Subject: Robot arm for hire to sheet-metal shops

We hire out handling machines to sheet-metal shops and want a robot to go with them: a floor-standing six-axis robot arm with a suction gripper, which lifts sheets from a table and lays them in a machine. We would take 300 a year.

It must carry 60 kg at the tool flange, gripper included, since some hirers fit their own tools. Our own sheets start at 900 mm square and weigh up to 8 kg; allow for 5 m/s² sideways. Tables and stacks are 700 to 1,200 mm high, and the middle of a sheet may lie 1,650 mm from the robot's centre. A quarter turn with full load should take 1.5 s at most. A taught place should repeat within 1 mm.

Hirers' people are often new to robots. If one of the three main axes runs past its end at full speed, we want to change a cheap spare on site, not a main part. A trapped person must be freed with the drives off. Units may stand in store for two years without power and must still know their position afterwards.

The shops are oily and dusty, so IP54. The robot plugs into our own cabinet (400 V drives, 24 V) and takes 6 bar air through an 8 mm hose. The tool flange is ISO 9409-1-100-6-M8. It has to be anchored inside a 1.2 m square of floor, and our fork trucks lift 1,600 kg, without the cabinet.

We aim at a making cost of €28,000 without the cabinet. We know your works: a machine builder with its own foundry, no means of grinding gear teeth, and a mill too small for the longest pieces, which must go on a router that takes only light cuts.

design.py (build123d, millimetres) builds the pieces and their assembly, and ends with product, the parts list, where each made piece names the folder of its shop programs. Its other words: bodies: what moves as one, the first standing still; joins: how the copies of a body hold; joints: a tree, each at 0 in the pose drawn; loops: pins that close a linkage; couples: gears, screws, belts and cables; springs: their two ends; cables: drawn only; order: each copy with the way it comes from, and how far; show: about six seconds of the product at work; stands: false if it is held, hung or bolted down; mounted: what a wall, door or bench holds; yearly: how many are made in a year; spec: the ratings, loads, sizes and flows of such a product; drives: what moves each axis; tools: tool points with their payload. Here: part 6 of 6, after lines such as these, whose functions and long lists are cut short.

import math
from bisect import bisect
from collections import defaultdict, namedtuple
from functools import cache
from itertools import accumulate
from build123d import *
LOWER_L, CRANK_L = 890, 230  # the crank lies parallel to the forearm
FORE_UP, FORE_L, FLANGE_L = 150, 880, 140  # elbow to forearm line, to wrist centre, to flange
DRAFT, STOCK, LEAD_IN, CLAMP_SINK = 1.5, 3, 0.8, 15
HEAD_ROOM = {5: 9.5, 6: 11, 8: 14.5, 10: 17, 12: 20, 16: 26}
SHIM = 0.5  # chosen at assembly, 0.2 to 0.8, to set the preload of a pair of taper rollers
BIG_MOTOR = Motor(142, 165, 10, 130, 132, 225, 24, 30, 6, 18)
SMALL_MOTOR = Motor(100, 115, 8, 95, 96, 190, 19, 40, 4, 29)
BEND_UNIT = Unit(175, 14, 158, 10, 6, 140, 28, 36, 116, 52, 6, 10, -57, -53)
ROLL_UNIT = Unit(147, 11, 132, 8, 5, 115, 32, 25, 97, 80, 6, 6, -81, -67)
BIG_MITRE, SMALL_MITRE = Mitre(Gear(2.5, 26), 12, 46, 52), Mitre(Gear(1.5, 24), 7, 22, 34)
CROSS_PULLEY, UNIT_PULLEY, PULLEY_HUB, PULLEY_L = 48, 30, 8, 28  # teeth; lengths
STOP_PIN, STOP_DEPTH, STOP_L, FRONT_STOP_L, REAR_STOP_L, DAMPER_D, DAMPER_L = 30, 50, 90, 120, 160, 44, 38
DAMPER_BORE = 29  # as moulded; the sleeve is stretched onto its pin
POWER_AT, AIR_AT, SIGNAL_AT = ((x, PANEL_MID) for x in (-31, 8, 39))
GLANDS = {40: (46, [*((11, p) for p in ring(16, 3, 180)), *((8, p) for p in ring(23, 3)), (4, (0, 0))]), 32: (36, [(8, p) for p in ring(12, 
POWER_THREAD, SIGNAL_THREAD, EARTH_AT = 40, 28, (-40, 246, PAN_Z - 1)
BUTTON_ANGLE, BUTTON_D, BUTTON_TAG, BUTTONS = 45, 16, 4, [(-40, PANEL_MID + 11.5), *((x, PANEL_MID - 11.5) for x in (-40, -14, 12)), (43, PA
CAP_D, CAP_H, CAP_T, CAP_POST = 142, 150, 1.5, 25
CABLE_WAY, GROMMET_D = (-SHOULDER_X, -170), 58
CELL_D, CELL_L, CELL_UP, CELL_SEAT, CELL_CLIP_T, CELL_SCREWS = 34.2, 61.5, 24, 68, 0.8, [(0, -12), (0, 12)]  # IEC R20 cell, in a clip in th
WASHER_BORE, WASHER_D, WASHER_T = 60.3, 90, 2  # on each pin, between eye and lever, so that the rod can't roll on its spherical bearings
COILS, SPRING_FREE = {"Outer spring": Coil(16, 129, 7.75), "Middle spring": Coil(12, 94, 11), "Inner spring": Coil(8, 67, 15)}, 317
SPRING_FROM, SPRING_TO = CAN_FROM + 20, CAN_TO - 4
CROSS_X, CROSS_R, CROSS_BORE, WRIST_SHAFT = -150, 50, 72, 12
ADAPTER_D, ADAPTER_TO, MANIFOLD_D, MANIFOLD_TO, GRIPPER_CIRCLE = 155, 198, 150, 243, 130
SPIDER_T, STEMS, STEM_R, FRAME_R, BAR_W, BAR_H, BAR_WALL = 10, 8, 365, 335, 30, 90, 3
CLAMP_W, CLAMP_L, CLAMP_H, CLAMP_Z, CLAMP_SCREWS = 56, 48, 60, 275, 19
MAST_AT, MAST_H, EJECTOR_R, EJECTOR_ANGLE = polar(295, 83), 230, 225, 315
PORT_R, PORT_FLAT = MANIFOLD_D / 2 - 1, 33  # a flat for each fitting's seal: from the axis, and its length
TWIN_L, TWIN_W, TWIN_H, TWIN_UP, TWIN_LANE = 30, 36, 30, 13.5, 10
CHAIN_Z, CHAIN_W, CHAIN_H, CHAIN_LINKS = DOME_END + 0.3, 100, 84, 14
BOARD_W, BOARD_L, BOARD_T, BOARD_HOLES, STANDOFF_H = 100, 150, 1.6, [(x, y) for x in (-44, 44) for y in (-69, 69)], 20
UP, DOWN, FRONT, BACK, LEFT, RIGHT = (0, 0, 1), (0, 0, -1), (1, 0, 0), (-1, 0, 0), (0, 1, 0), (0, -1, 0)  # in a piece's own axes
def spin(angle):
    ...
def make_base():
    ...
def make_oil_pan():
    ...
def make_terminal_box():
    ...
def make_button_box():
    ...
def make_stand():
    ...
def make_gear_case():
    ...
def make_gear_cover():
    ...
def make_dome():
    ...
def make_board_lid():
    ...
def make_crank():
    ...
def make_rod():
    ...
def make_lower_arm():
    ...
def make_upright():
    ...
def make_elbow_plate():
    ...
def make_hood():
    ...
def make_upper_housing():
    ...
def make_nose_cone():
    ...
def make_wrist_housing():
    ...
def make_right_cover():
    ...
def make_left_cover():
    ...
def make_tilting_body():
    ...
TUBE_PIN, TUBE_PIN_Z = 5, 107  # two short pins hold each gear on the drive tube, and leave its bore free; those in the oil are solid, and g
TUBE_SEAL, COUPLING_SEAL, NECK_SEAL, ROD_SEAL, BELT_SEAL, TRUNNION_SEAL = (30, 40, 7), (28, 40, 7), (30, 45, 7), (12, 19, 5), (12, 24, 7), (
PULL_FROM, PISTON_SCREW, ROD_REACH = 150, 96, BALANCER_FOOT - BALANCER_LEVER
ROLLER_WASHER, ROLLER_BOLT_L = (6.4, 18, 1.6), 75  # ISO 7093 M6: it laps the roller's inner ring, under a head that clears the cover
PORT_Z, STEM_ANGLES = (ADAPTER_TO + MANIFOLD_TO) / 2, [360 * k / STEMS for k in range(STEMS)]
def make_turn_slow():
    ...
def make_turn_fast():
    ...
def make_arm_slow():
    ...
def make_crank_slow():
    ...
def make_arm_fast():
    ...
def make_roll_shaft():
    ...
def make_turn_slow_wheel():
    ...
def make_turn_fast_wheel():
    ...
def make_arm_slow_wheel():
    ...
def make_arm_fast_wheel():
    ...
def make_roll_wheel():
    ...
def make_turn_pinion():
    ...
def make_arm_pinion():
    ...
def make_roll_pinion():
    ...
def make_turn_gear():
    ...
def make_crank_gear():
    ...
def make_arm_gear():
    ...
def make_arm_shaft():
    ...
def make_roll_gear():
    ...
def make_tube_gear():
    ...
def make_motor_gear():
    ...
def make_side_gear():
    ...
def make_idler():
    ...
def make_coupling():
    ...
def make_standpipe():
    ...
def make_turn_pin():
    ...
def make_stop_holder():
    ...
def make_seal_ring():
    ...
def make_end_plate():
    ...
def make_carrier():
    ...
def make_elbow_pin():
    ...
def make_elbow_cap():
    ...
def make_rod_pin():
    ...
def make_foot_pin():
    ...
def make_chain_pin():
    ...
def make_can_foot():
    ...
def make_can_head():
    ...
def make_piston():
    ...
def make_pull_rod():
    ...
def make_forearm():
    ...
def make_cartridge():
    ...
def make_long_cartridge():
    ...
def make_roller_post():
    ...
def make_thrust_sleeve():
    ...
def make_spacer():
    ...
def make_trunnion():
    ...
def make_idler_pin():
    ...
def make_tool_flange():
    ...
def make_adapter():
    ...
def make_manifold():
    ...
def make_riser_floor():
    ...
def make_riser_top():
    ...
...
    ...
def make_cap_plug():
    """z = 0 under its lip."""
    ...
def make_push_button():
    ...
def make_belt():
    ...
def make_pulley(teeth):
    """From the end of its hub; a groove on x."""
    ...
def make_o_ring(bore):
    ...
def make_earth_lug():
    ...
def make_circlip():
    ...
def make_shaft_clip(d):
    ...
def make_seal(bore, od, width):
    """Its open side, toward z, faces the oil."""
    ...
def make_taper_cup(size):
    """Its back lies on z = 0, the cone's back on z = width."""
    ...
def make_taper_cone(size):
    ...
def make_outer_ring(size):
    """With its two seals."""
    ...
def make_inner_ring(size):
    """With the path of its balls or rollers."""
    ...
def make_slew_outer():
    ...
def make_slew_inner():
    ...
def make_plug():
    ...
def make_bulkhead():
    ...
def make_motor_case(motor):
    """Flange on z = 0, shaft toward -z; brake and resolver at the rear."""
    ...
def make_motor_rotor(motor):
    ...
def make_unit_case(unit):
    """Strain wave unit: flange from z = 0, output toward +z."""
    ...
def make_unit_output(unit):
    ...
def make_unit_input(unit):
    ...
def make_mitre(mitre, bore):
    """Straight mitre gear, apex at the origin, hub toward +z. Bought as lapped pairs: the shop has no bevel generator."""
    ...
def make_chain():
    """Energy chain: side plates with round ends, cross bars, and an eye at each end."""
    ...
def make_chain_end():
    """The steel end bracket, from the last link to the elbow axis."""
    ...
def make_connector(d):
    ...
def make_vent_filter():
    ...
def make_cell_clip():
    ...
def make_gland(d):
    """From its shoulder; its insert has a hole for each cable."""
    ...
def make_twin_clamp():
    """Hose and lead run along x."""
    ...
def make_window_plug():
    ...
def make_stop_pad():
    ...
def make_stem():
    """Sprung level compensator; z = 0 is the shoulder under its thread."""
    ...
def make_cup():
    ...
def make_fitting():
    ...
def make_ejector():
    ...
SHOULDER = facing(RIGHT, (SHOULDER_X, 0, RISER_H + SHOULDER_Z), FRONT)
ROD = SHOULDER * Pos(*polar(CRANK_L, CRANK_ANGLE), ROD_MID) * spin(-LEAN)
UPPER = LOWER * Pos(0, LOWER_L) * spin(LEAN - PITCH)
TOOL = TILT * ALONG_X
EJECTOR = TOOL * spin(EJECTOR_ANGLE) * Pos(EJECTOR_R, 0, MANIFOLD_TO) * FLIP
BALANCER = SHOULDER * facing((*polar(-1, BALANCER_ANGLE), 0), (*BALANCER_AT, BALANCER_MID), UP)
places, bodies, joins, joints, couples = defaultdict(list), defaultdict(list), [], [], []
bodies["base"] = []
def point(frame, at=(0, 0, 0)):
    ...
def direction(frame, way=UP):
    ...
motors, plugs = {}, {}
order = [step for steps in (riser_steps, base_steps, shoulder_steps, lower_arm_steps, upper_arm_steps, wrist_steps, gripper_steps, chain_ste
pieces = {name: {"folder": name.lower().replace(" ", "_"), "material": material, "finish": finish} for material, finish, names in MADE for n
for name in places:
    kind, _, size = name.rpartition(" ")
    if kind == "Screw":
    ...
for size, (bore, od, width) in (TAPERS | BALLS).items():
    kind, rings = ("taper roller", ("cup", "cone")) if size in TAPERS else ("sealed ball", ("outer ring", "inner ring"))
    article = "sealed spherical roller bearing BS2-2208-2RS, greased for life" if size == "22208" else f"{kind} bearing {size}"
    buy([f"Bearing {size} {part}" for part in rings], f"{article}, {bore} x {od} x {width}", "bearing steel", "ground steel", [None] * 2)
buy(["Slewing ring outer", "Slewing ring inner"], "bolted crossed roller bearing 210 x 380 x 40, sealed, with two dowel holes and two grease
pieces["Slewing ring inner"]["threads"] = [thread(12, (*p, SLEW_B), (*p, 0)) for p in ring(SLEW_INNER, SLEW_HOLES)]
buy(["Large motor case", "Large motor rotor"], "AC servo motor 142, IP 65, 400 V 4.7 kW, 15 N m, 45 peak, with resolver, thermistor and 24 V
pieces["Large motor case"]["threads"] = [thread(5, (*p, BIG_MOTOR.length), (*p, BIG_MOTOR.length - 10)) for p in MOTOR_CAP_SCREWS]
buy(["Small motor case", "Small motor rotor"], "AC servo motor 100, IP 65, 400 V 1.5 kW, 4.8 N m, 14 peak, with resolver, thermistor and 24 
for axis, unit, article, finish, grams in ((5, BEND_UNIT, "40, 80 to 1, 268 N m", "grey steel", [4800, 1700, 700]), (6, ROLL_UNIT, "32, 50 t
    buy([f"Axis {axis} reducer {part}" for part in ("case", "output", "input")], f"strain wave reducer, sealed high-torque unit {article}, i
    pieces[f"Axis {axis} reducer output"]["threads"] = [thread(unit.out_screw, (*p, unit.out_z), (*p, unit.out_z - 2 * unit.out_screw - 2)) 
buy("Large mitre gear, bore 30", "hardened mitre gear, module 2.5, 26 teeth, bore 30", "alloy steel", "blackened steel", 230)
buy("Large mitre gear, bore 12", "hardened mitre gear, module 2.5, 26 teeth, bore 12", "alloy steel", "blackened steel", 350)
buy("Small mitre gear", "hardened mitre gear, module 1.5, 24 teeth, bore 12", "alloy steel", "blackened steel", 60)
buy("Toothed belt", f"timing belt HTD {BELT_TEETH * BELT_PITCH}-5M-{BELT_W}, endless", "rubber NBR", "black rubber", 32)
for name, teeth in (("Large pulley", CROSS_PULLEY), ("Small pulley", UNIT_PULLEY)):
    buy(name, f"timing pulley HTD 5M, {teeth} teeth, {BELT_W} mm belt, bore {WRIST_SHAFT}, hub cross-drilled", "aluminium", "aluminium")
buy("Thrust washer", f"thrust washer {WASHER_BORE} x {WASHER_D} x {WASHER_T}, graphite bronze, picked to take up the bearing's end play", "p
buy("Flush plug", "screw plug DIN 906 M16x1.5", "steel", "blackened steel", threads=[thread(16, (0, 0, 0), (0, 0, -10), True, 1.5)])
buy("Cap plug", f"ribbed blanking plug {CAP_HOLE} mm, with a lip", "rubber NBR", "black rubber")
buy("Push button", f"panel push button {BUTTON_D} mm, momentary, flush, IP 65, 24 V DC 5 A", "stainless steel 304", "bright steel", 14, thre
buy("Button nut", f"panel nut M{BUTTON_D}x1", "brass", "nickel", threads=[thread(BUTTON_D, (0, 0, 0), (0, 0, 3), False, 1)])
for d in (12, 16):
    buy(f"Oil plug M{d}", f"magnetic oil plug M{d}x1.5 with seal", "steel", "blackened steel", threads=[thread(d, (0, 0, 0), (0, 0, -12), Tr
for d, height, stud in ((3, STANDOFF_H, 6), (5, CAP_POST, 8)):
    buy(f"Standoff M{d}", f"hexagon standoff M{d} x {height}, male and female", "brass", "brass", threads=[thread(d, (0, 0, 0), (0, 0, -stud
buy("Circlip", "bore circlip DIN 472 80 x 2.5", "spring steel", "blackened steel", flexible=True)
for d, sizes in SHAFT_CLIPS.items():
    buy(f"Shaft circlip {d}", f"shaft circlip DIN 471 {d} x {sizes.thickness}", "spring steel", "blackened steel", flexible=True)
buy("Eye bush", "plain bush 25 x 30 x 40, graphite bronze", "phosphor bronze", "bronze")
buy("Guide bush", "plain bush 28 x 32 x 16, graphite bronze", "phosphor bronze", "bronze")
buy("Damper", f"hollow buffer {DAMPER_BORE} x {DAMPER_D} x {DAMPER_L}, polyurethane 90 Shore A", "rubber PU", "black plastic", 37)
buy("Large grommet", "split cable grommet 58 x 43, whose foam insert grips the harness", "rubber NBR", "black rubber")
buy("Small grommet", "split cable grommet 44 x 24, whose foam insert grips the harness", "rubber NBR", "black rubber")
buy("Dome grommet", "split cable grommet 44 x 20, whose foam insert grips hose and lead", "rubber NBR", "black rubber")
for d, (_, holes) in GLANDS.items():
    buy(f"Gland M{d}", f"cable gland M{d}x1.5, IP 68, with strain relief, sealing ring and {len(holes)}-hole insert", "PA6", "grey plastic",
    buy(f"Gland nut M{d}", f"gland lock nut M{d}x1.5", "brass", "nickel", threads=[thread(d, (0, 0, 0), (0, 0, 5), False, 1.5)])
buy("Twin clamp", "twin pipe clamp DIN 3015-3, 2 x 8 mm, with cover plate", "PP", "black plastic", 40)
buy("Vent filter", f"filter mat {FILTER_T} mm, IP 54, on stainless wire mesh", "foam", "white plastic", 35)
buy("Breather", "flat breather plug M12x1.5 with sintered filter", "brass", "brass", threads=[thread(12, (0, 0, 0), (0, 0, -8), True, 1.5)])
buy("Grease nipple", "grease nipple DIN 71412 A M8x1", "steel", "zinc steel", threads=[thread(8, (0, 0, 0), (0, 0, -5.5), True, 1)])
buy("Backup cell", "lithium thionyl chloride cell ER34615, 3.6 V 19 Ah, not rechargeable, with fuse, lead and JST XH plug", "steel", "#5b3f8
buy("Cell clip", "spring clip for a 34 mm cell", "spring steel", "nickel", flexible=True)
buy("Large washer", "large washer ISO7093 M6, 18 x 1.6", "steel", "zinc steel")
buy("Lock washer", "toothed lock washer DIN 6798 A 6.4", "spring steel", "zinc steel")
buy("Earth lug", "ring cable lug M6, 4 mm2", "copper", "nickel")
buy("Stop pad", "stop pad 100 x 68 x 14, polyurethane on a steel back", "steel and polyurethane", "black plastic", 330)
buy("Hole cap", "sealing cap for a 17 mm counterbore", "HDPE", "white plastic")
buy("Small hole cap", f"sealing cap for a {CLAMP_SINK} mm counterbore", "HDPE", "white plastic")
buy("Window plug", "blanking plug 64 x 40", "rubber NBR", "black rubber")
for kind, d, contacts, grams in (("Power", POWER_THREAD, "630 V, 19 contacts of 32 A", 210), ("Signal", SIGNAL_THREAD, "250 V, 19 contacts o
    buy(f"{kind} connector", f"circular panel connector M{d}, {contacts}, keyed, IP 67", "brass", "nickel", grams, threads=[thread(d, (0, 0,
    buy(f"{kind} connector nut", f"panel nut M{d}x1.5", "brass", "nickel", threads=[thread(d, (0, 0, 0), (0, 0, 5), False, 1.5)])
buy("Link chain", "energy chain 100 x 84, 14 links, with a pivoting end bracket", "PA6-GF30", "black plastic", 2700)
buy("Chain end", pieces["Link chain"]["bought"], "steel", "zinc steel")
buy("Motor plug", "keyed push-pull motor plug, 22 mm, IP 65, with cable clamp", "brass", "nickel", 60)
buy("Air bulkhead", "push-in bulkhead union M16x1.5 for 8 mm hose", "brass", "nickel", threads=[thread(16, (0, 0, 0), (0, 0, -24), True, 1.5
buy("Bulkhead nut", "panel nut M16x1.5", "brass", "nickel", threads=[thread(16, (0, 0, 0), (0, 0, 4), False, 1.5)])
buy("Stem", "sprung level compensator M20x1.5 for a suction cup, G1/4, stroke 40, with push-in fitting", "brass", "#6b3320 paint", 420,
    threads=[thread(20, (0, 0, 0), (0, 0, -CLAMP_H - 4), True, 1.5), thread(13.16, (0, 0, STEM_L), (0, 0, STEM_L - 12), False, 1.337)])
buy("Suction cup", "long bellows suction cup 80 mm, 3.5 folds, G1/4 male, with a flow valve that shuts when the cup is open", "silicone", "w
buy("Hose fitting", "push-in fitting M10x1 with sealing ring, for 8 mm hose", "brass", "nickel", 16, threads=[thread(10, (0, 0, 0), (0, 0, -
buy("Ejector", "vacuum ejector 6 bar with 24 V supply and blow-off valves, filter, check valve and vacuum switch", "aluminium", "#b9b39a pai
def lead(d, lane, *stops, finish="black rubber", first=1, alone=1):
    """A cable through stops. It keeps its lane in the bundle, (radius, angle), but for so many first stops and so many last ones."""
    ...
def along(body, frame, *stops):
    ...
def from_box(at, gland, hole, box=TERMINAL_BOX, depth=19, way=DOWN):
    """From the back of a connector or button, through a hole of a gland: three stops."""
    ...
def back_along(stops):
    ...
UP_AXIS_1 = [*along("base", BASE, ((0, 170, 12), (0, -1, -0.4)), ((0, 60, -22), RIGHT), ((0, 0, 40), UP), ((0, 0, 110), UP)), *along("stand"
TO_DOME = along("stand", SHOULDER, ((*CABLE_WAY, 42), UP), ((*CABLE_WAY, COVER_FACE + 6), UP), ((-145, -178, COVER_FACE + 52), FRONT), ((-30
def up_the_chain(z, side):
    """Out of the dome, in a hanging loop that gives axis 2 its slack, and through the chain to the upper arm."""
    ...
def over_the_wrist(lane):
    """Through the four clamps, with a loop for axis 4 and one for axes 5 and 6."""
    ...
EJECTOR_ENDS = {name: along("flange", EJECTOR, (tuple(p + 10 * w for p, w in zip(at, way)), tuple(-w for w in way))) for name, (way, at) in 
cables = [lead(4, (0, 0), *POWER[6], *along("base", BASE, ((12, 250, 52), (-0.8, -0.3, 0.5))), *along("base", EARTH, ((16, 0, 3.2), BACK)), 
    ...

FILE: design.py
          *(lead(8, (16.5, angle), *start, *UP_AXIS_1, *TO_DOME, *outside, first=3, alone=len(outside)) for angle, start, outside in (
              (225, from_box(SIGNAL_AT, 32, 2), [*up_the_chain(CHAIN_Z + 35, -4.5), *over_the_wrist(-TWIN_LANE), *along("flange", EJECTOR, ((-45, 85, 70), (1, 0, -0.4))), *EJECTOR_ENDS["signal"]]),
              (45, from_box(AIR_AT, 32, 0, depth=21), [*up_the_chain(CHAIN_Z + 65, 4.5), *over_the_wrist(TWIN_LANE), *along("flange", EJECTOR, ((-45, 72, 50), (0.4, 0, -1))), *EJECTOR_ENDS["air"]]))),
          lead(8, (0, 0), *back_along(EJECTOR_ENDS["vacuum"]), *along("flange", EJECTOR, ((-40, -72, -22), DOWN), ((-130, -40, -75), (-1, 0.4, 0))), *along("flange", TOOL, ((0, 0, MANIFOLD_TO + 18), DOWN)), finish="#5a1f18 plastic"),
          *(lead(8, (0, 0), *along("flange", TOOL * spin(a), ((PORT_R + 18, 0, PORT_Z), FRONT), ((190, 0, PORT_Z - (42 if a == EJECTOR_ANGLE else -8)), FRONT), ((STEM_R - 50, 0, PORT_Z - (40 if a == EJECTOR_ANGLE else 8)), FRONT), ((STEM_R, 0, CLAMP_Z - 14), UP)), finish="#5a1f18 plastic") for a in STEM_ANGLES)]

if __name__ == "__main__":
    assembly = Compound(children=[
        *[at * make_riser_floor() for at in places["Riser floor"]],  # Riser floor
        *[at * make_riser_column() for at in places["Riser column"]],  # Riser column
        *[at * make_gusset() for at in places["Gusset"]],  # Gusset
        *[at * make_riser_top() for at in places["Riser top"]],  # Riser top
        *[at * make_base() for at in places["Base"]],  # Base
        *[at * make_oil_pan() for at in places["Oil pan"]],  # Oil pan
        *[at * make_slew_outer() for at in places["Slewing ring outer"]],  # Slewing ring outer
        *[at * make_slew_inner() for at in places["Slewing ring inner"]],  # Slewing ring inner
        *[at * make_turn_gear() for at in places["Axis 1 gear"]],  # Axis 1 gear
        *[at * make_turn_slow() for at in places["Axis 1 slow shaft"]],  # Axis 1 slow shaft
        *[at * make_key(12, 8, 40) for at in places["Key 12x8x40"]],  # Key 12x8x40
        *[at * make_turn_slow_wheel() for at in places["Axis 1 slow wheel"]],  # Axis 1 slow wheel
        *[at * make_taper_cup("30206") for at in places["Bearing 30206 cup"]],  # Bearing 30206 cup
        *[at * make_taper_cone("30206") for at in places["Bearing 30206 cone"]],  # Bearing 30206 cone
        *[at * make_ring(30.2, 42, SHIM) for at in places["Shim 30x42"]],  # Shim 30x42
        *[at * make_turn_fast() for at in places["Axis 1 fast shaft"]],  # Axis 1 fast shaft
        *[at * make_key(6, 6, 20) for at in places["Key 6x6x20"]],  # Key 6x6x20
        *[at * make_turn_fast_wheel() for at in places["Axis 1 fast wheel"]],  # Axis 1 fast wheel
        *[at * make_taper_cup("30204") for at in places["Bearing 30204 cup"]],  # Bearing 30204 cup
        *[at * make_taper_cone("30204") for at in places["Bearing 30204 cone"]],  # Bearing 30204 cone
        *[at * make_ring(20.2, 28, SHIM) for at in places["Shim 20x28"]],  # Shim 20x28
        *[at * make_motor_case(BIG_MOTOR) for at in places["Large motor case"]],  # Large motor case
        *[at * make_motor_rotor(BIG_MOTOR) for at in places["Large motor rotor"]],  # Large motor rotor
        *[at * make_turn_pinion() for at in places["Axis 1 pinion"]],  # Axis 1 pinion
        *[at * make_ring(3.6, 6, 36) for at in places["Spring pin 6x36"]],  # Spring pin 6x36
        *[at * make_seal(280, 310, 15) for at in places["Seal 280x310x15"]],  # Seal 280x310x15
        *[at * make_screw(12, 45) for at in places["Screw M12x45"]],  # Screw M12x45
        *[at * make_screw(12, 75) for at in places["Screw M12x75"]],  # Screw M12x75
        *[at * make_dowel(10, 30) for at in places["Dowel 10x30"]],  # Dowel 10x30
        *[at * make_standpipe() for at in places["Standpipe"]],  # Standpipe
        *[at * make_ring(43, GROMMET_D, 20) for at in places["Large grommet"]],  # Large grommet
        *[at * make_oil_plug(16) for at in places["Oil plug M16"]],  # Oil plug M16
        *[at * make_flush_plug() for at in places["Flush plug"]],  # Flush plug
        *[at * make_screw(10, 35) for at in places["Screw M10x35"]],  # Screw M10x35
        *[at * make_earth_lug() for at in places["Earth lug"]],  # Earth lug
        *[at * make_ring(6.4, 11, 0.7) for at in places["Lock washer"]],  # Lock washer
        *[at * make_screw(6, 12) for at in places["Screw M6x12"]],  # Screw M6x12
        *[at * make_stand() for at in places["Stand"]],  # Stand
        *[at * make_foot_bracket() for at in places["Foot bracket"]],  # Foot bracket
        *[at * make_screw(12, 35) for at in places["Screw M12x35"]],  # Screw M12x35
        *[at * make_breather() for at in places["Breather"]],  # Breather
        *[at * make_grease_nipple() for at in places["Grease nipple"]],  # Grease nipple
        *[at * make_stop_holder() for at in places["Stop holder"]],  # Stop holder
        *[at * make_turn_pin() for at in places["Axis 1 stop pin"]],  # Axis 1 stop pin
        *[at * make_screw(12, 50) for at in places["Screw M12x50"]],  # Screw M12x50
        *[at * make_terminal_box() for at in places["Terminal box"]],  # Terminal box
        *[at * make_button_box() for at in places["Button box"]],  # Button box
        *[at * make_box_gasket() for at in places["Box gasket"]],  # Box gasket
        *[at * make_gland(40) for at in places["Gland M40"]],  # Gland M40
        *[at * make_gland(32) for at in places["Gland M32"]],  # Gland M32
        *[at * make_gland(16) for at in places["Gland M16"]],  # Gland M16
        *[at * make_nut(40, GLANDS[40][0], 5) for at in places["Gland nut M40"]],  # Gland nut M40
        *[at * make_nut(32, GLANDS[32][0], 5) for at in places["Gland nut M32"]],  # Gland nut M32
        *[at * make_nut(16, GLANDS[16][0], 5) for at in places["Gland nut M16"]],  # Gland nut M16
        *[at * make_screw(6, 80) for at in places["Screw M6x80"]],  # Screw M6x80
        *[at * make_connector_plate() for at in places["Connector plate"]],  # Connector plate
        *[at * make_button_plate() for at in places["Button plate"]],  # Button plate
        *[at * make_push_button() for at in places["Push button"]],  # Push button
        *[at * make_nut(BUTTON_D, 18, 3) for at in places["Button nut"]],  # Button nut
        *[at * make_dowel(16, 40) for at in places["Dowel 16x40"]],  # Dowel 16x40
        *[at * make_connector(POWER_THREAD) for at in places["Power connector"]],  # Power connector
        *[at * make_nut(POWER_THREAD, 46, 5) for at in places["Power connector nut"]],  # Power connector nut
        *[at * make_connector(SIGNAL_THREAD) for at in places["Signal connector"]],  # Signal connector
        *[at * make_nut(SIGNAL_THREAD, 32, 5) for at in places["Signal connector nut"]],  # Signal connector nut
        *[at * make_bulkhead() for at in places["Air bulkhead"]],  # Air bulkhead
        *[at * make_nut(16, 19, 4) for at in places["Bulkhead nut"]],  # Bulkhead nut
        *[at * make_screw(20, 100) for at in places["Screw M20x100"]],  # Screw M20x100
        *[at * make_o_ring(125) for at in places["O-ring 125x2"]],  # O-ring 125x2
        *[at * make_screw(10, 30) for at in places["Screw M10x30"]],  # Screw M10x30
        *[at * make_standoff(5, 8, CAP_POST, 8) for at in places["Standoff M5"]],  # Standoff M5
        *[at * make_motor_cap() for at in places["Motor cap"]],  # Motor cap
        *[at * make_cap_plug() for at in places["Cap plug"]],  # Cap plug
        *[at * make_screw(5, 10) for at in places["Screw M5x10"]],  # Screw M5x10
        *[at * make_plug() for at in places["Motor plug"]],  # Motor plug
        *[at * make_dowel(STOP_PIN, STOP_L) for at in places["Stop pin 30x90"]],  # Stop pin 30x90
        *[at * make_gear_case() for at in places["Gear case"]],  # Gear case
        *[at * make_gear_cover() for at in places["Gear cover"]],  # Gear cover
        *[at * make_crank_gear() for at in places["Crank gear"]],  # Crank gear
        *[at * make_arm_shaft() for at in places["Arm shaft"]],  # Arm shaft
        *[at * make_arm_gear() for at in places["Arm gear"]],  # Arm gear
        *[at * make_arm_slow() for at in places["Arm slow shaft"]],  # Arm slow shaft
        *[at * make_key(14, 9, 28) for at in places["Key 14x9x28"]],  # Key 14x9x28
        *[at * make_taper_cup("30207") for at in places["Bearing 30207 cup"]],  # Bearing 30207 cup
        *[at * make_taper_cone("30207") for at in places["Bearing 30207 cone"]],  # Bearing 30207 cone
        *[at * make_ring(35.2, 45, SHIM) for at in places["Shim 35x45"]],  # Shim 35x45
        *[at * make_arm_slow_wheel() for at in places["Shoulder slow wheel"]],  # Shoulder slow wheel
        *[at * make_arm_fast() for at in places["Shoulder fast shaft"]],  # Shoulder fast shaft
        *[at * make_key(8, 7, 16) for at in places["Key 8x7x16"]],  # Key 8x7x16
        *[at * make_taper_cup("30205") for at in places["Bearing 30205 cup"]],  # Bearing 30205 cup
        *[at * make_taper_cone("30205") for at in places["Bearing 30205 cone"]],  # Bearing 30205 cone
        *[at * make_ring(25.2, 35, SHIM) for at in places["Shim 25x35"]],  # Shim 25x35
        *[at * make_arm_fast_wheel() for at in places["Shoulder fast wheel"]],  # Shoulder fast wheel
        *[at * make_arm_pinion() for at in places["Shoulder pinion"]],  # Shoulder pinion
        *[at * make_crank_slow() for at in places["Crank slow shaft"]],  # Crank slow shaft
        *[at * make_seal_ring() for at in places["Seal ring"]],  # Seal ring
        *[at * make_taper_cup("32926") for at in places["Bearing 32926 cup"]],  # Bearing 32926 cup
        *[at * make_taper_cone("32926") for at in places["Bearing 32926 cone"]],  # Bearing 32926 cone
        *[at * make_seal(150, 180, 10) for at in places["Seal 150x180x10"]],  # Seal 150x180x10
        *[at * make_dowel(12, 32) for at in places["Dowel 12x32"]],  # Dowel 12x32
        *[at * make_crank() for at in places["Crank"]],  # Crank
        *[at * make_seal(80, 100, 10) for at in places["Seal 80x100x10"]],  # Seal 80x100x10
        *[at * make_taper_cup("32916") for at in places["Bearing 32916 cup"]],  # Bearing 32916 cup
        *[at * make_taper_cone("32916") for at in places["Bearing 32916 cone"]],  # Bearing 32916 cone
        *[at * make_key(22, 14, 90) for at in places["Key 22x14x90"]],  # Key 22x14x90
        *[at * make_ring(70.2, 90, SHIM) for at in places["Shim 70x90"]],  # Shim 70x90
        *[at * make_taper_cup("32914") for at in places["Bearing 32914 cup"]],  # Bearing 32914 cup
        *[at * make_taper_cone("32914") for at in places["Bearing 32914 cone"]],  # Bearing 32914 cone
        *[at * make_screw(10, 120) for at in places["Screw M10x120"]],  # Screw M10x120
        *[at * make_dowel(HEAD_ROOM[10] + 0.1, 8) for at in places["Hole cap"]],  # Hole cap
        *[at * make_dowel(CLAMP_SINK + 0.1, 8) for at in places["Small hole cap"]],  # Small hole cap
        *[at * make_seal(55, 72, 8) for at in places["Seal 55x72x8"]],  # Seal 55x72x8
        *[at * make_dowel(12, 40) for at in places["Dowel 12x40"]],  # Dowel 12x40
        *[at * make_screw(16, 40) for at in places["Screw M16x40"]],  # Screw M16x40
        *[at * make_ring(DAMPER_BORE, DAMPER_D, DAMPER_L) for at in places["Damper"]],  # Damper
        *[at * make_standoff(3, 5.5, STANDOFF_H, 6) for at in places["Standoff M3"]],  # Standoff M3
        *[at * make_board() for at in places["Board"]],  # Board
        *[at * make_screw(3, 6) for at in places["Screw M3x6"]],  # Screw M3x6
        *[at * make_lid_gasket() for at in places["Lid gasket"]],  # Lid gasket
        *[at * make_board_lid() for at in places["Board lid"]],  # Board lid
        *[at * make_screw(6, 20) for at in places["Screw M6x20"]],  # Screw M6x20
        *[at * make_cell_clip() for at in places["Cell clip"]],  # Cell clip
        *[at * make_dowel(CELL_D, CELL_L) for at in places["Backup cell"]],  # Backup cell
        *[at * make_vent_filter() for at in places["Vent filter"]],  # Vent filter
        *[at * make_dome() for at in places["Dome"]],  # Dome
        *[at * make_ring(20, 44, 14) for at in places["Dome grommet"]],  # Dome grommet
        *[at * make_screw(8, 25) for at in places["Screw M8x25"]],  # Screw M8x25
        *[at * make_lower_arm() for at in places["Lower arm"]],  # Lower arm
        *[at * make_can_foot() for at in places["Can foot"]],  # Can foot
        *[at * make_can() for at in places["Can"]],  # Can
        *[at * make_can_head() for at in places["Can head"]],  # Can head
        *[at * make_pull_rod() for at in places["Pull rod"]],  # Pull rod
        *[at * make_piston() for at in places["Piston"]],  # Piston
        *[at * make_ring(28.08, 32, 16) for at in places["Guide bush"]],  # Guide bush
        *[at * make_outer_spring() for at in places["Outer spring"]],  # Outer spring
        *[at * make_middle_spring() for at in places["Middle spring"]],  # Middle spring
        *[at * make_inner_spring() for at in places["Inner spring"]],  # Inner spring
        *[at * make_ring(25.06, 30, 40) for at in places["Eye bush"]],  # Eye bush
        *[at * make_carrier() for at in places["Carrier"]],  # Carrier
        *[at * make_window_plug() for at in places["Window plug"]],  # Window plug
        *[at * make_stop_pad() for at in places["Stop pad"]],  # Stop pad
        *[at * make_screw(6, 16) for at in places["Screw M6x16"]],  # Screw M6x16
        *[at * make_dowel(25, 100) for at in places["Hardened pin 25x100"]],  # Hardened pin 25x100
        *[at * make_upright() for at in places["Upright"]],  # Upright
        *[at * make_dowel(STOP_PIN, FRONT_STOP_L) for at in places["Stop pin 30x120"]],  # Stop pin 30x120
        *[at * make_dowel(STOP_PIN, REAR_STOP_L) for at in places["Stop pin 30x160"]],  # Stop pin 30x160
        *[at * make_key(20, 12, 50) for at in places["Key 20x12x50"]],  # Key 20x12x50
        *[at * make_end_plate() for at in places["End plate"]],  # End plate
        *[at * make_foot_pin() for at in places["Foot pin"]],  # Foot pin
        *[at * make_screw(12, 100) for at in places["Screw M12x100"]],  # Screw M12x100
        *[at * make_outer_ring("6016") for at in places["Bearing 6016 outer ring"]],  # Bearing 6016 outer ring
        *[at * make_inner_ring("6016") for at in places["Bearing 6016 inner ring"]],  # Bearing 6016 inner ring
        *[at * make_upper_housing() for at in places["Upper housing"]],  # Upper housing
        *[at * make_nose_cone() for at in places["Nose cone"]],  # Nose cone
        *[at * make_motor_plate() for at in places["Motor plate"]],  # Motor plate
        *[at * make_forearm() for at in places["Forearm"]],  # Forearm
        *[at * make_roll_gear() for at in places["Axis 4 gear"]],  # Axis 4 gear
        *[at * make_roll_shaft() for at in places["Axis 4 shaft"]],  # Axis 4 shaft
        *[at * make_key(6, 6, 25) for at in places["Key 6x6x25"]],  # Key 6x6x25
        *[at * make_roll_wheel() for at in places["Axis 4 wheel"]],  # Axis 4 wheel
        *[at * make_taper_cup("30202") for at in places["Bearing 30202 cup"]],  # Bearing 30202 cup
        *[at * make_taper_cone("30202") for at in places["Bearing 30202 cone"]],  # Bearing 30202 cone
        *[at * make_ring(15.2, 21, SHIM) for at in places["Shim 15x21"]],  # Shim 15x21
        *[at * make_motor_case(SMALL_MOTOR) for at in places["Small motor case"]],  # Small motor case
        *[at * make_motor_rotor(SMALL_MOTOR) for at in places["Small motor rotor"]],  # Small motor rotor
        *[at * make_roll_pinion() for at in places["Axis 4 pinion"]],  # Axis 4 pinion
        *[at * make_ring(2.4, 4, 28) for at in places["Spring pin 4x28"]],  # Spring pin 4x28
        *[at * make_motor_gear() for at in places["Axis 5 motor gear"]],  # Axis 5 motor gear
        *[at * make_drive_tube() for at in places["Drive tube"]],  # Drive tube
        *[at * make_tube_gear() for at in places["Drive tube gear"]],  # Drive tube gear
        *[at * make_coupling() for at in places["Coupling"]],  # Coupling
        *[at * make_drive_rod() for at in places["Drive rod"]],  # Drive rod
        *[at * make_mitre(BIG_MITRE, 30) for at in places["Large mitre gear, bore 30"]],  # Large mitre gear, bore 30
        *[at * make_mitre(SMALL_MITRE, WRIST_SHAFT) for at in places["Small mitre gear"]],  # Small mitre gear
        *[at * make_taper_cup("32918") for at in places["Bearing 32918 cup"]],  # Bearing 32918 cup
        *[at * make_taper_cone("32918") for at in places["Bearing 32918 cone"]],  # Bearing 32918 cone
        *[at * make_taper_cup("32920") for at in places["Bearing 32920 cup"]],  # Bearing 32920 cup
        *[at * make_taper_cone("32920") for at in places["Bearing 32920 cone"]],  # Bearing 32920 cone
        *[at * make_seal(110, 140, 12) for at in places["Seal 110x140x12"]],  # Seal 110x140x12
        *[at * make_oil_plug(12) for at in places["Oil plug M12"]],  # Oil plug M12
        *[at * make_screw(10, 45) for at in places["Screw M10x45"]],  # Screw M10x45
        *[at * make_ring(90.2, 110, SHIM) for at in places["Shim 90x110"]],  # Shim 90x110
        *[at * make_screw(8, 45) for at in places["Screw M8x45"]],  # Screw M8x45
        *[at * make_outer_ring("6906") for at in places["Bearing 6906 outer ring"]],  # Bearing 6906 outer ring
        *[at * make_inner_ring("6906") for at in places["Bearing 6906 inner ring"]],  # Bearing 6906 inner ring
        *[at * make_ring(3, TUBE_PIN, 12) for at in places["Spring pin 5x12"]],  # Spring pin 5x12
        *[at * make_dowel(TUBE_PIN, 12) for at in places["Dowel 5x12"]],  # Dowel 5x12
        *[at * make_seal(*TUBE_SEAL) for at in places["Seal 30x40x7"]],  # Seal 30x40x7
        *[at * make_seal(*COUPLING_SEAL) for at in places["Seal 28x40x7"]],  # Seal 28x40x7
        *[at * make_seal(*NECK_SEAL) for at in places["Seal 30x45x7"]],  # Seal 30x45x7
        *[at * make_seal(*ROD_SEAL) for at in places["Seal 12x19x5"]],  # Seal 12x19x5
        *[at * make_seal(*BELT_SEAL) for at in places["Seal 12x24x7"]],  # Seal 12x24x7
        *[at * make_seal(*TRUNNION_SEAL) for at in places["Seal 105x120x7"]],  # Seal 105x120x7
        *[at * make_thrust_sleeve() for at in places["Thrust sleeve"]],  # Thrust sleeve
        *[at * make_dowel(8, 30) for at in places["Dowel 8x30"]],  # Dowel 8x30
        *[at * make_o_ring(90) for at in places["O-ring 90x2"]],  # O-ring 90x2
        *[at * make_screw(8, 35) for at in places["Screw M8x35"]],  # Screw M8x35
        *[at * make_ring(2.4, 4, 20) for at in places["Spring pin 4x20"]],  # Spring pin 4x20
        *[at * make_spacer() for at in places["Spacer"]],  # Spacer
        *[at * make_long_spacer() for at in places["Long spacer"]],  # Long spacer
        *[at * make_outer_ring("6801") for at in places["Bearing 6801 outer ring"]],  # Bearing 6801 outer ring
        *[at * make_inner_ring("6801") for at in places["Bearing 6801 inner ring"]],  # Bearing 6801 inner ring
        *[at * make_key(4, 4, 14) for at in places["Key 4x4x14"]],  # Key 4x4x14
        *[at * make_elbow_plate() for at in places["Elbow plate"]],  # Elbow plate
        *[at * make_elbow_pin() for at in places["Elbow pin"]],  # Elbow pin
        *[at * make_ring(24, 44, 20) for at in places["Small grommet"]],  # Small grommet
        *[at * make_hood() for at in places["Hood"]],  # Hood
        *[at * make_screw(6, 25) for at in places["Screw M6x25"]],  # Screw M6x25
        *[at * make_rod() for at in places["Rod"]],  # Rod
        *[at * make_rod_pin() for at in places["Rod pin"]],  # Rod pin
        *[at * make_ring(WASHER_BORE, WASHER_D, WASHER_T) for at in places["Thrust washer"]],  # Thrust washer
        *[at * make_outer_ring("22208") for at in places["Bearing 22208 outer ring"]],  # Bearing 22208 outer ring
        *[at * make_inner_ring("22208") for at in places["Bearing 22208 inner ring"]],  # Bearing 22208 inner ring
        *[at * make_circlip() for at in places["Circlip"]],  # Circlip
        *[at * make_taper_cup("32014") for at in places["Bearing 32014 cup"]],  # Bearing 32014 cup
        *[at * make_taper_cone("32014") for at in places["Bearing 32014 cone"]],  # Bearing 32014 cone
        *[at * make_seal(90, 110, 12) for at in places["Seal 90x110x12"]],  # Seal 90x110x12
        *[at * make_elbow_cap() for at in places["Elbow cap"]],  # Elbow cap
        *[at * make_screw(6, 35) for at in places["Screw M6x35"]],  # Screw M6x35
        *[at * make_shaft_clip(40) for at in places["Shaft circlip 40"]],  # Shaft circlip 40
        *[at * make_shaft_clip(12) for at in places["Shaft circlip 12"]],  # Shaft circlip 12
        *[at * make_wrist_housing() for at in places["Wrist housing"]],  # Wrist housing
        *[at * make_tilting_body() for at in places["Tilting body"]],  # Tilting body
        *[at * make_cartridge() for at in places["Cartridge"]],  # Cartridge
        *[at * make_long_cartridge() for at in places["Long cartridge"]],  # Long cartridge
        *[at * make_right_cross_shaft() for at in places["Right cross shaft"]],  # Right cross shaft
        *[at * make_mitre(BIG_MITRE, WRIST_SHAFT) for at in places["Large mitre gear, bore 12"]],  # Large mitre gear, bore 12
        *[at * make_outer_ring("6001") for at in places["Bearing 6001 outer ring"]],  # Bearing 6001 outer ring
        *[at * make_inner_ring("6001") for at in places["Bearing 6001 inner ring"]],  # Bearing 6001 inner ring
        *[at * make_ring(2.4, 4, 40) for at in places["Spring pin 4x40"]],  # Spring pin 4x40
        *[at * make_left_cross_shaft() for at in places["Left cross shaft"]],  # Left cross shaft
        *[at * make_trunnion() for at in places["Trunnion"]],  # Trunnion
        *[at * make_unit_case(BEND_UNIT) for at in places["Axis 5 reducer case"]],  # Axis 5 reducer case
        *[at * make_unit_output(BEND_UNIT) for at in places["Axis 5 reducer output"]],  # Axis 5 reducer output
        *[at * make_unit_input(BEND_UNIT) for at in places["Axis 5 reducer input"]],  # Axis 5 reducer input
        *[at * make_unit_case(ROLL_UNIT) for at in places["Axis 6 reducer case"]],  # Axis 6 reducer case
        *[at * make_unit_output(ROLL_UNIT) for at in places["Axis 6 reducer output"]],  # Axis 6 reducer output
        *[at * make_unit_input(ROLL_UNIT) for at in places["Axis 6 reducer input"]],  # Axis 6 reducer input
        *[at * make_ring(12.2, 18, SHIM) for at in places["Shim 12x18"]],  # Shim 12x18
        *[at * make_pulley(CROSS_PULLEY) for at in places["Large pulley"]],  # Large pulley
        *[at * make_pulley(UNIT_PULLEY) for at in places["Small pulley"]],  # Small pulley
        *[at * make_belt() for at in places["Toothed belt"]],  # Toothed belt
        *[at * make_roller_post() for at in places["Roller post"]],  # Roller post
        *[at * make_outer_ring("3203") for at in places["Bearing 3203 outer ring"]],  # Bearing 3203 outer ring
        *[at * make_inner_ring("3203") for at in places["Bearing 3203 inner ring"]],  # Bearing 3203 inner ring
        *[at * make_ring(*ROLLER_WASHER) for at in places["Large washer"]],  # Large washer
        *[at * make_bolt(6, ROLLER_BOLT_L, 10, 4) for at in places["Bolt M6x75"]],  # Bolt M6x75
        *[at * make_side_gear() for at in places["Side gear"]],  # Side gear
        *[at * make_idler_pin() for at in places["Idler pin"]],  # Idler pin
        *[at * make_idler() for at in places["Idler"]],  # Idler
        *[at * make_screw(6, 30) for at in places["Screw M6x30"]],  # Screw M6x30
        *[at * make_screw(10, 50) for at in places["Screw M10x50"]],  # Screw M10x50
        *[at * make_outer_ring("6820") for at in places["Bearing 6820 outer ring"]],  # Bearing 6820 outer ring
        *[at * make_inner_ring("6820") for at in places["Bearing 6820 inner ring"]],  # Bearing 6820 inner ring
        *[at * make_screw(5, 20) for at in places["Screw M5x20"]],  # Screw M5x20
        *[at * make_tool_flange() for at in places["Tool flange"]],  # Tool flange
        *[at * make_screw(5, 16) for at in places["Screw M5x16"]],  # Screw M5x16
        *[at * make_ring(2.4, 4, 24) for at in places["Spring pin 4x24"]],  # Spring pin 4x24
        *[at * make_right_cover() for at in places["Right cover"]],  # Right cover
        *[at * make_screw(5, 30) for at in places["Screw M5x30"]],  # Screw M5x30
        *[at * make_left_cover() for at in places["Left cover"]],  # Left cover
        *[at * make_screw(8, 30) for at in places["Screw M8x30"]],  # Screw M8x30
        *[at * make_spider() for at in places["Spider"]],  # Spider
        *[at * make_frame_bar() for at in places["Frame bar"]],  # Frame bar
        *[at * make_stem_clamp() for at in places["Stem clamp"]],  # Stem clamp
        *[at * make_screw(6, 60) for at in places["Screw M6x60"]],  # Screw M6x60
        *[at * make_nut(6, 10, 5.2) for at in places["Nut M6"]],  # Nut M6
        *[at * make_stem() for at in places["Stem"]],  # Stem
        *[at * make_cup() for at in places["Suction cup"]],  # Suction cup
        *[at * make_mast() for at in places["Mast"]],  # Mast
        *[at * make_ejector() for at in places["Ejector"]],  # Ejector
        *[at * make_manifold() for at in places["Manifold"]],  # Manifold
        *[at * make_fitting() for at in places["Hose fitting"]],  # Hose fitting
        *[at * make_dowel(8, 20) for at in places["Dowel 8x20"]],  # Dowel 8x20
        *[at * make_adapter() for at in places["Adapter"]],  # Adapter
        *[at * make_screw(8, 70) for at in places["Screw M8x70"]],  # Screw M8x70
        *[at * make_chain_bracket() for at in places["Chain bracket"]],  # Chain bracket
        *[at * make_screw(8, 20) for at in places["Screw M8x20"]],  # Screw M8x20
        *[at * make_chain() for at in places["Link chain"]],  # Link chain
        *[at * make_chain_end() for at in places["Chain end"]],  # Chain end
        *[at * make_chain_pin() for at in places["Chain pin"]],  # Chain pin
        *[at * make_screw(12, 120) for at in places["Screw M12x120"]],  # Screw M12x120
        *[at * make_twin_clamp() for at in places["Twin clamp"]],  # Twin clamp
        *[at * make_screw(6, 40) for at in places["Screw M6x40"]],  # Screw M6x40
        *[at * make_nut(12, 18, 10.8) for at in places["Nut M12"]],  # Nut M12
    ])

product = {
    "name": "Six-axis parallelogram robot with suction gripper",
    "yearly": 300,
    "pieces": pieces,
    "bodies": dict(bodies),
    "joins": joins,
    "joints": joints,
    "loops": [{"between": ["rod", "upper arm"], "at": point(ROD, (0, LOWER_L, 0)), "axis": direction(ROD)},
              {"between": ["pull rod", "lower arm"], "at": point(BALANCER, (0, 0, ROD_REACH)), "axis": direction(SHOULDER)},
              {"between": ["chain", "upper arm"], "at": point(UPPER, (0, 0, CHAIN_Z + CHAIN_W / 2)), "axis": direction(UPPER)}],
    "couples": couples,
    "springs": [{"copy": f"{name}-1", "from": ["pull rod", point(BALANCER, (0, 0, SPRING_FROM))], "to": ["balancer", point(BALANCER, (0, 0, SPRING_TO))]} for name in COILS],
    # Motor torque x ratio x efficiency (120 or 150, and 0.93, for three spur stages; 74 or 50, and 0.7, with a strain wave unit), and no more than a unit's rating.
    # The drives limit axis 1 to 90 degrees a second, for its stop pin, and axis 3 to 4,000 N m, for the rod.
    "drives": [{"joint": "axis 1", "by": motors[1], "rated": 1670, "peak": 5000, "speed": 90, "brake": True},
               {"joint": "axis 2", "by": motors[2], "rated": 2090, "peak": 6250, "speed": 120, "brake": True},
               {"joint": "axis 3", "by": motors[3], "rated": 2090, "peak": 4000, "speed": 120, "brake": True},
               {"joint": "axis 4", "by": motors[4], "rated": 360, "peak": 1000, "speed": 225, "brake": True},
               {"joint": "axis 5", "by": motors[5], "rated": 240, "peak": 670, "speed": 250, "brake": True, "with": "axis 4"},
               {"joint": "axis 6", "by": motors[6], "rated": 99, "peak": 280, "speed": 330, "brake": True, "with": "axis 4"}],
    "tools": [{"on": "Tool flange-1", "at": point(TOOL, (0, 0, FLANGE_L)), "payload_kg": 60}],
    "cables": cables,
    "order": order,
    "show": [{"move": {"axis 2": 32, "axis 3": 10, "axis 5": -10}, "seconds": 1.2},
             {"move": {"axis 2": 5, "axis 3": -14, "axis 5": 14}, "seconds": 1},
             {"move": {"axis 1": -110, "axis 4": 15, "axis 6": -60}, "seconds": 2},
             {"move": {"axis 2": 40, "axis 3": -8, "axis 4": 0, "axis 5": 8}, "seconds": 1},
             {"move": {"axis 1": 60, "axis 2": 0, "axis 3": 0, "axis 5": 0, "axis 6": 20}, "seconds": 3}],
    "stands": False,
    "mounted": ["Riser floor-1"],
    "spec": {"grams": 1295000, "volts": 400, "ip": 54, "mates": [["Tool flange-1", "PCD 100"]],
             "flows": [{"of": "air", "bar": 1, "in": point(TOOL, (0, 0, MANIFOLD_TO + 12)), "out": point(TOOL, (PORT_R + 12, 0, PORT_Z)), "bore": 5}],
             "loads": [{"on": "Tool flange-1", "newtons": 590, "way": [0, 0, -1], "at": point(TOOL, (0, 0, FLANGE_L))}]},
}
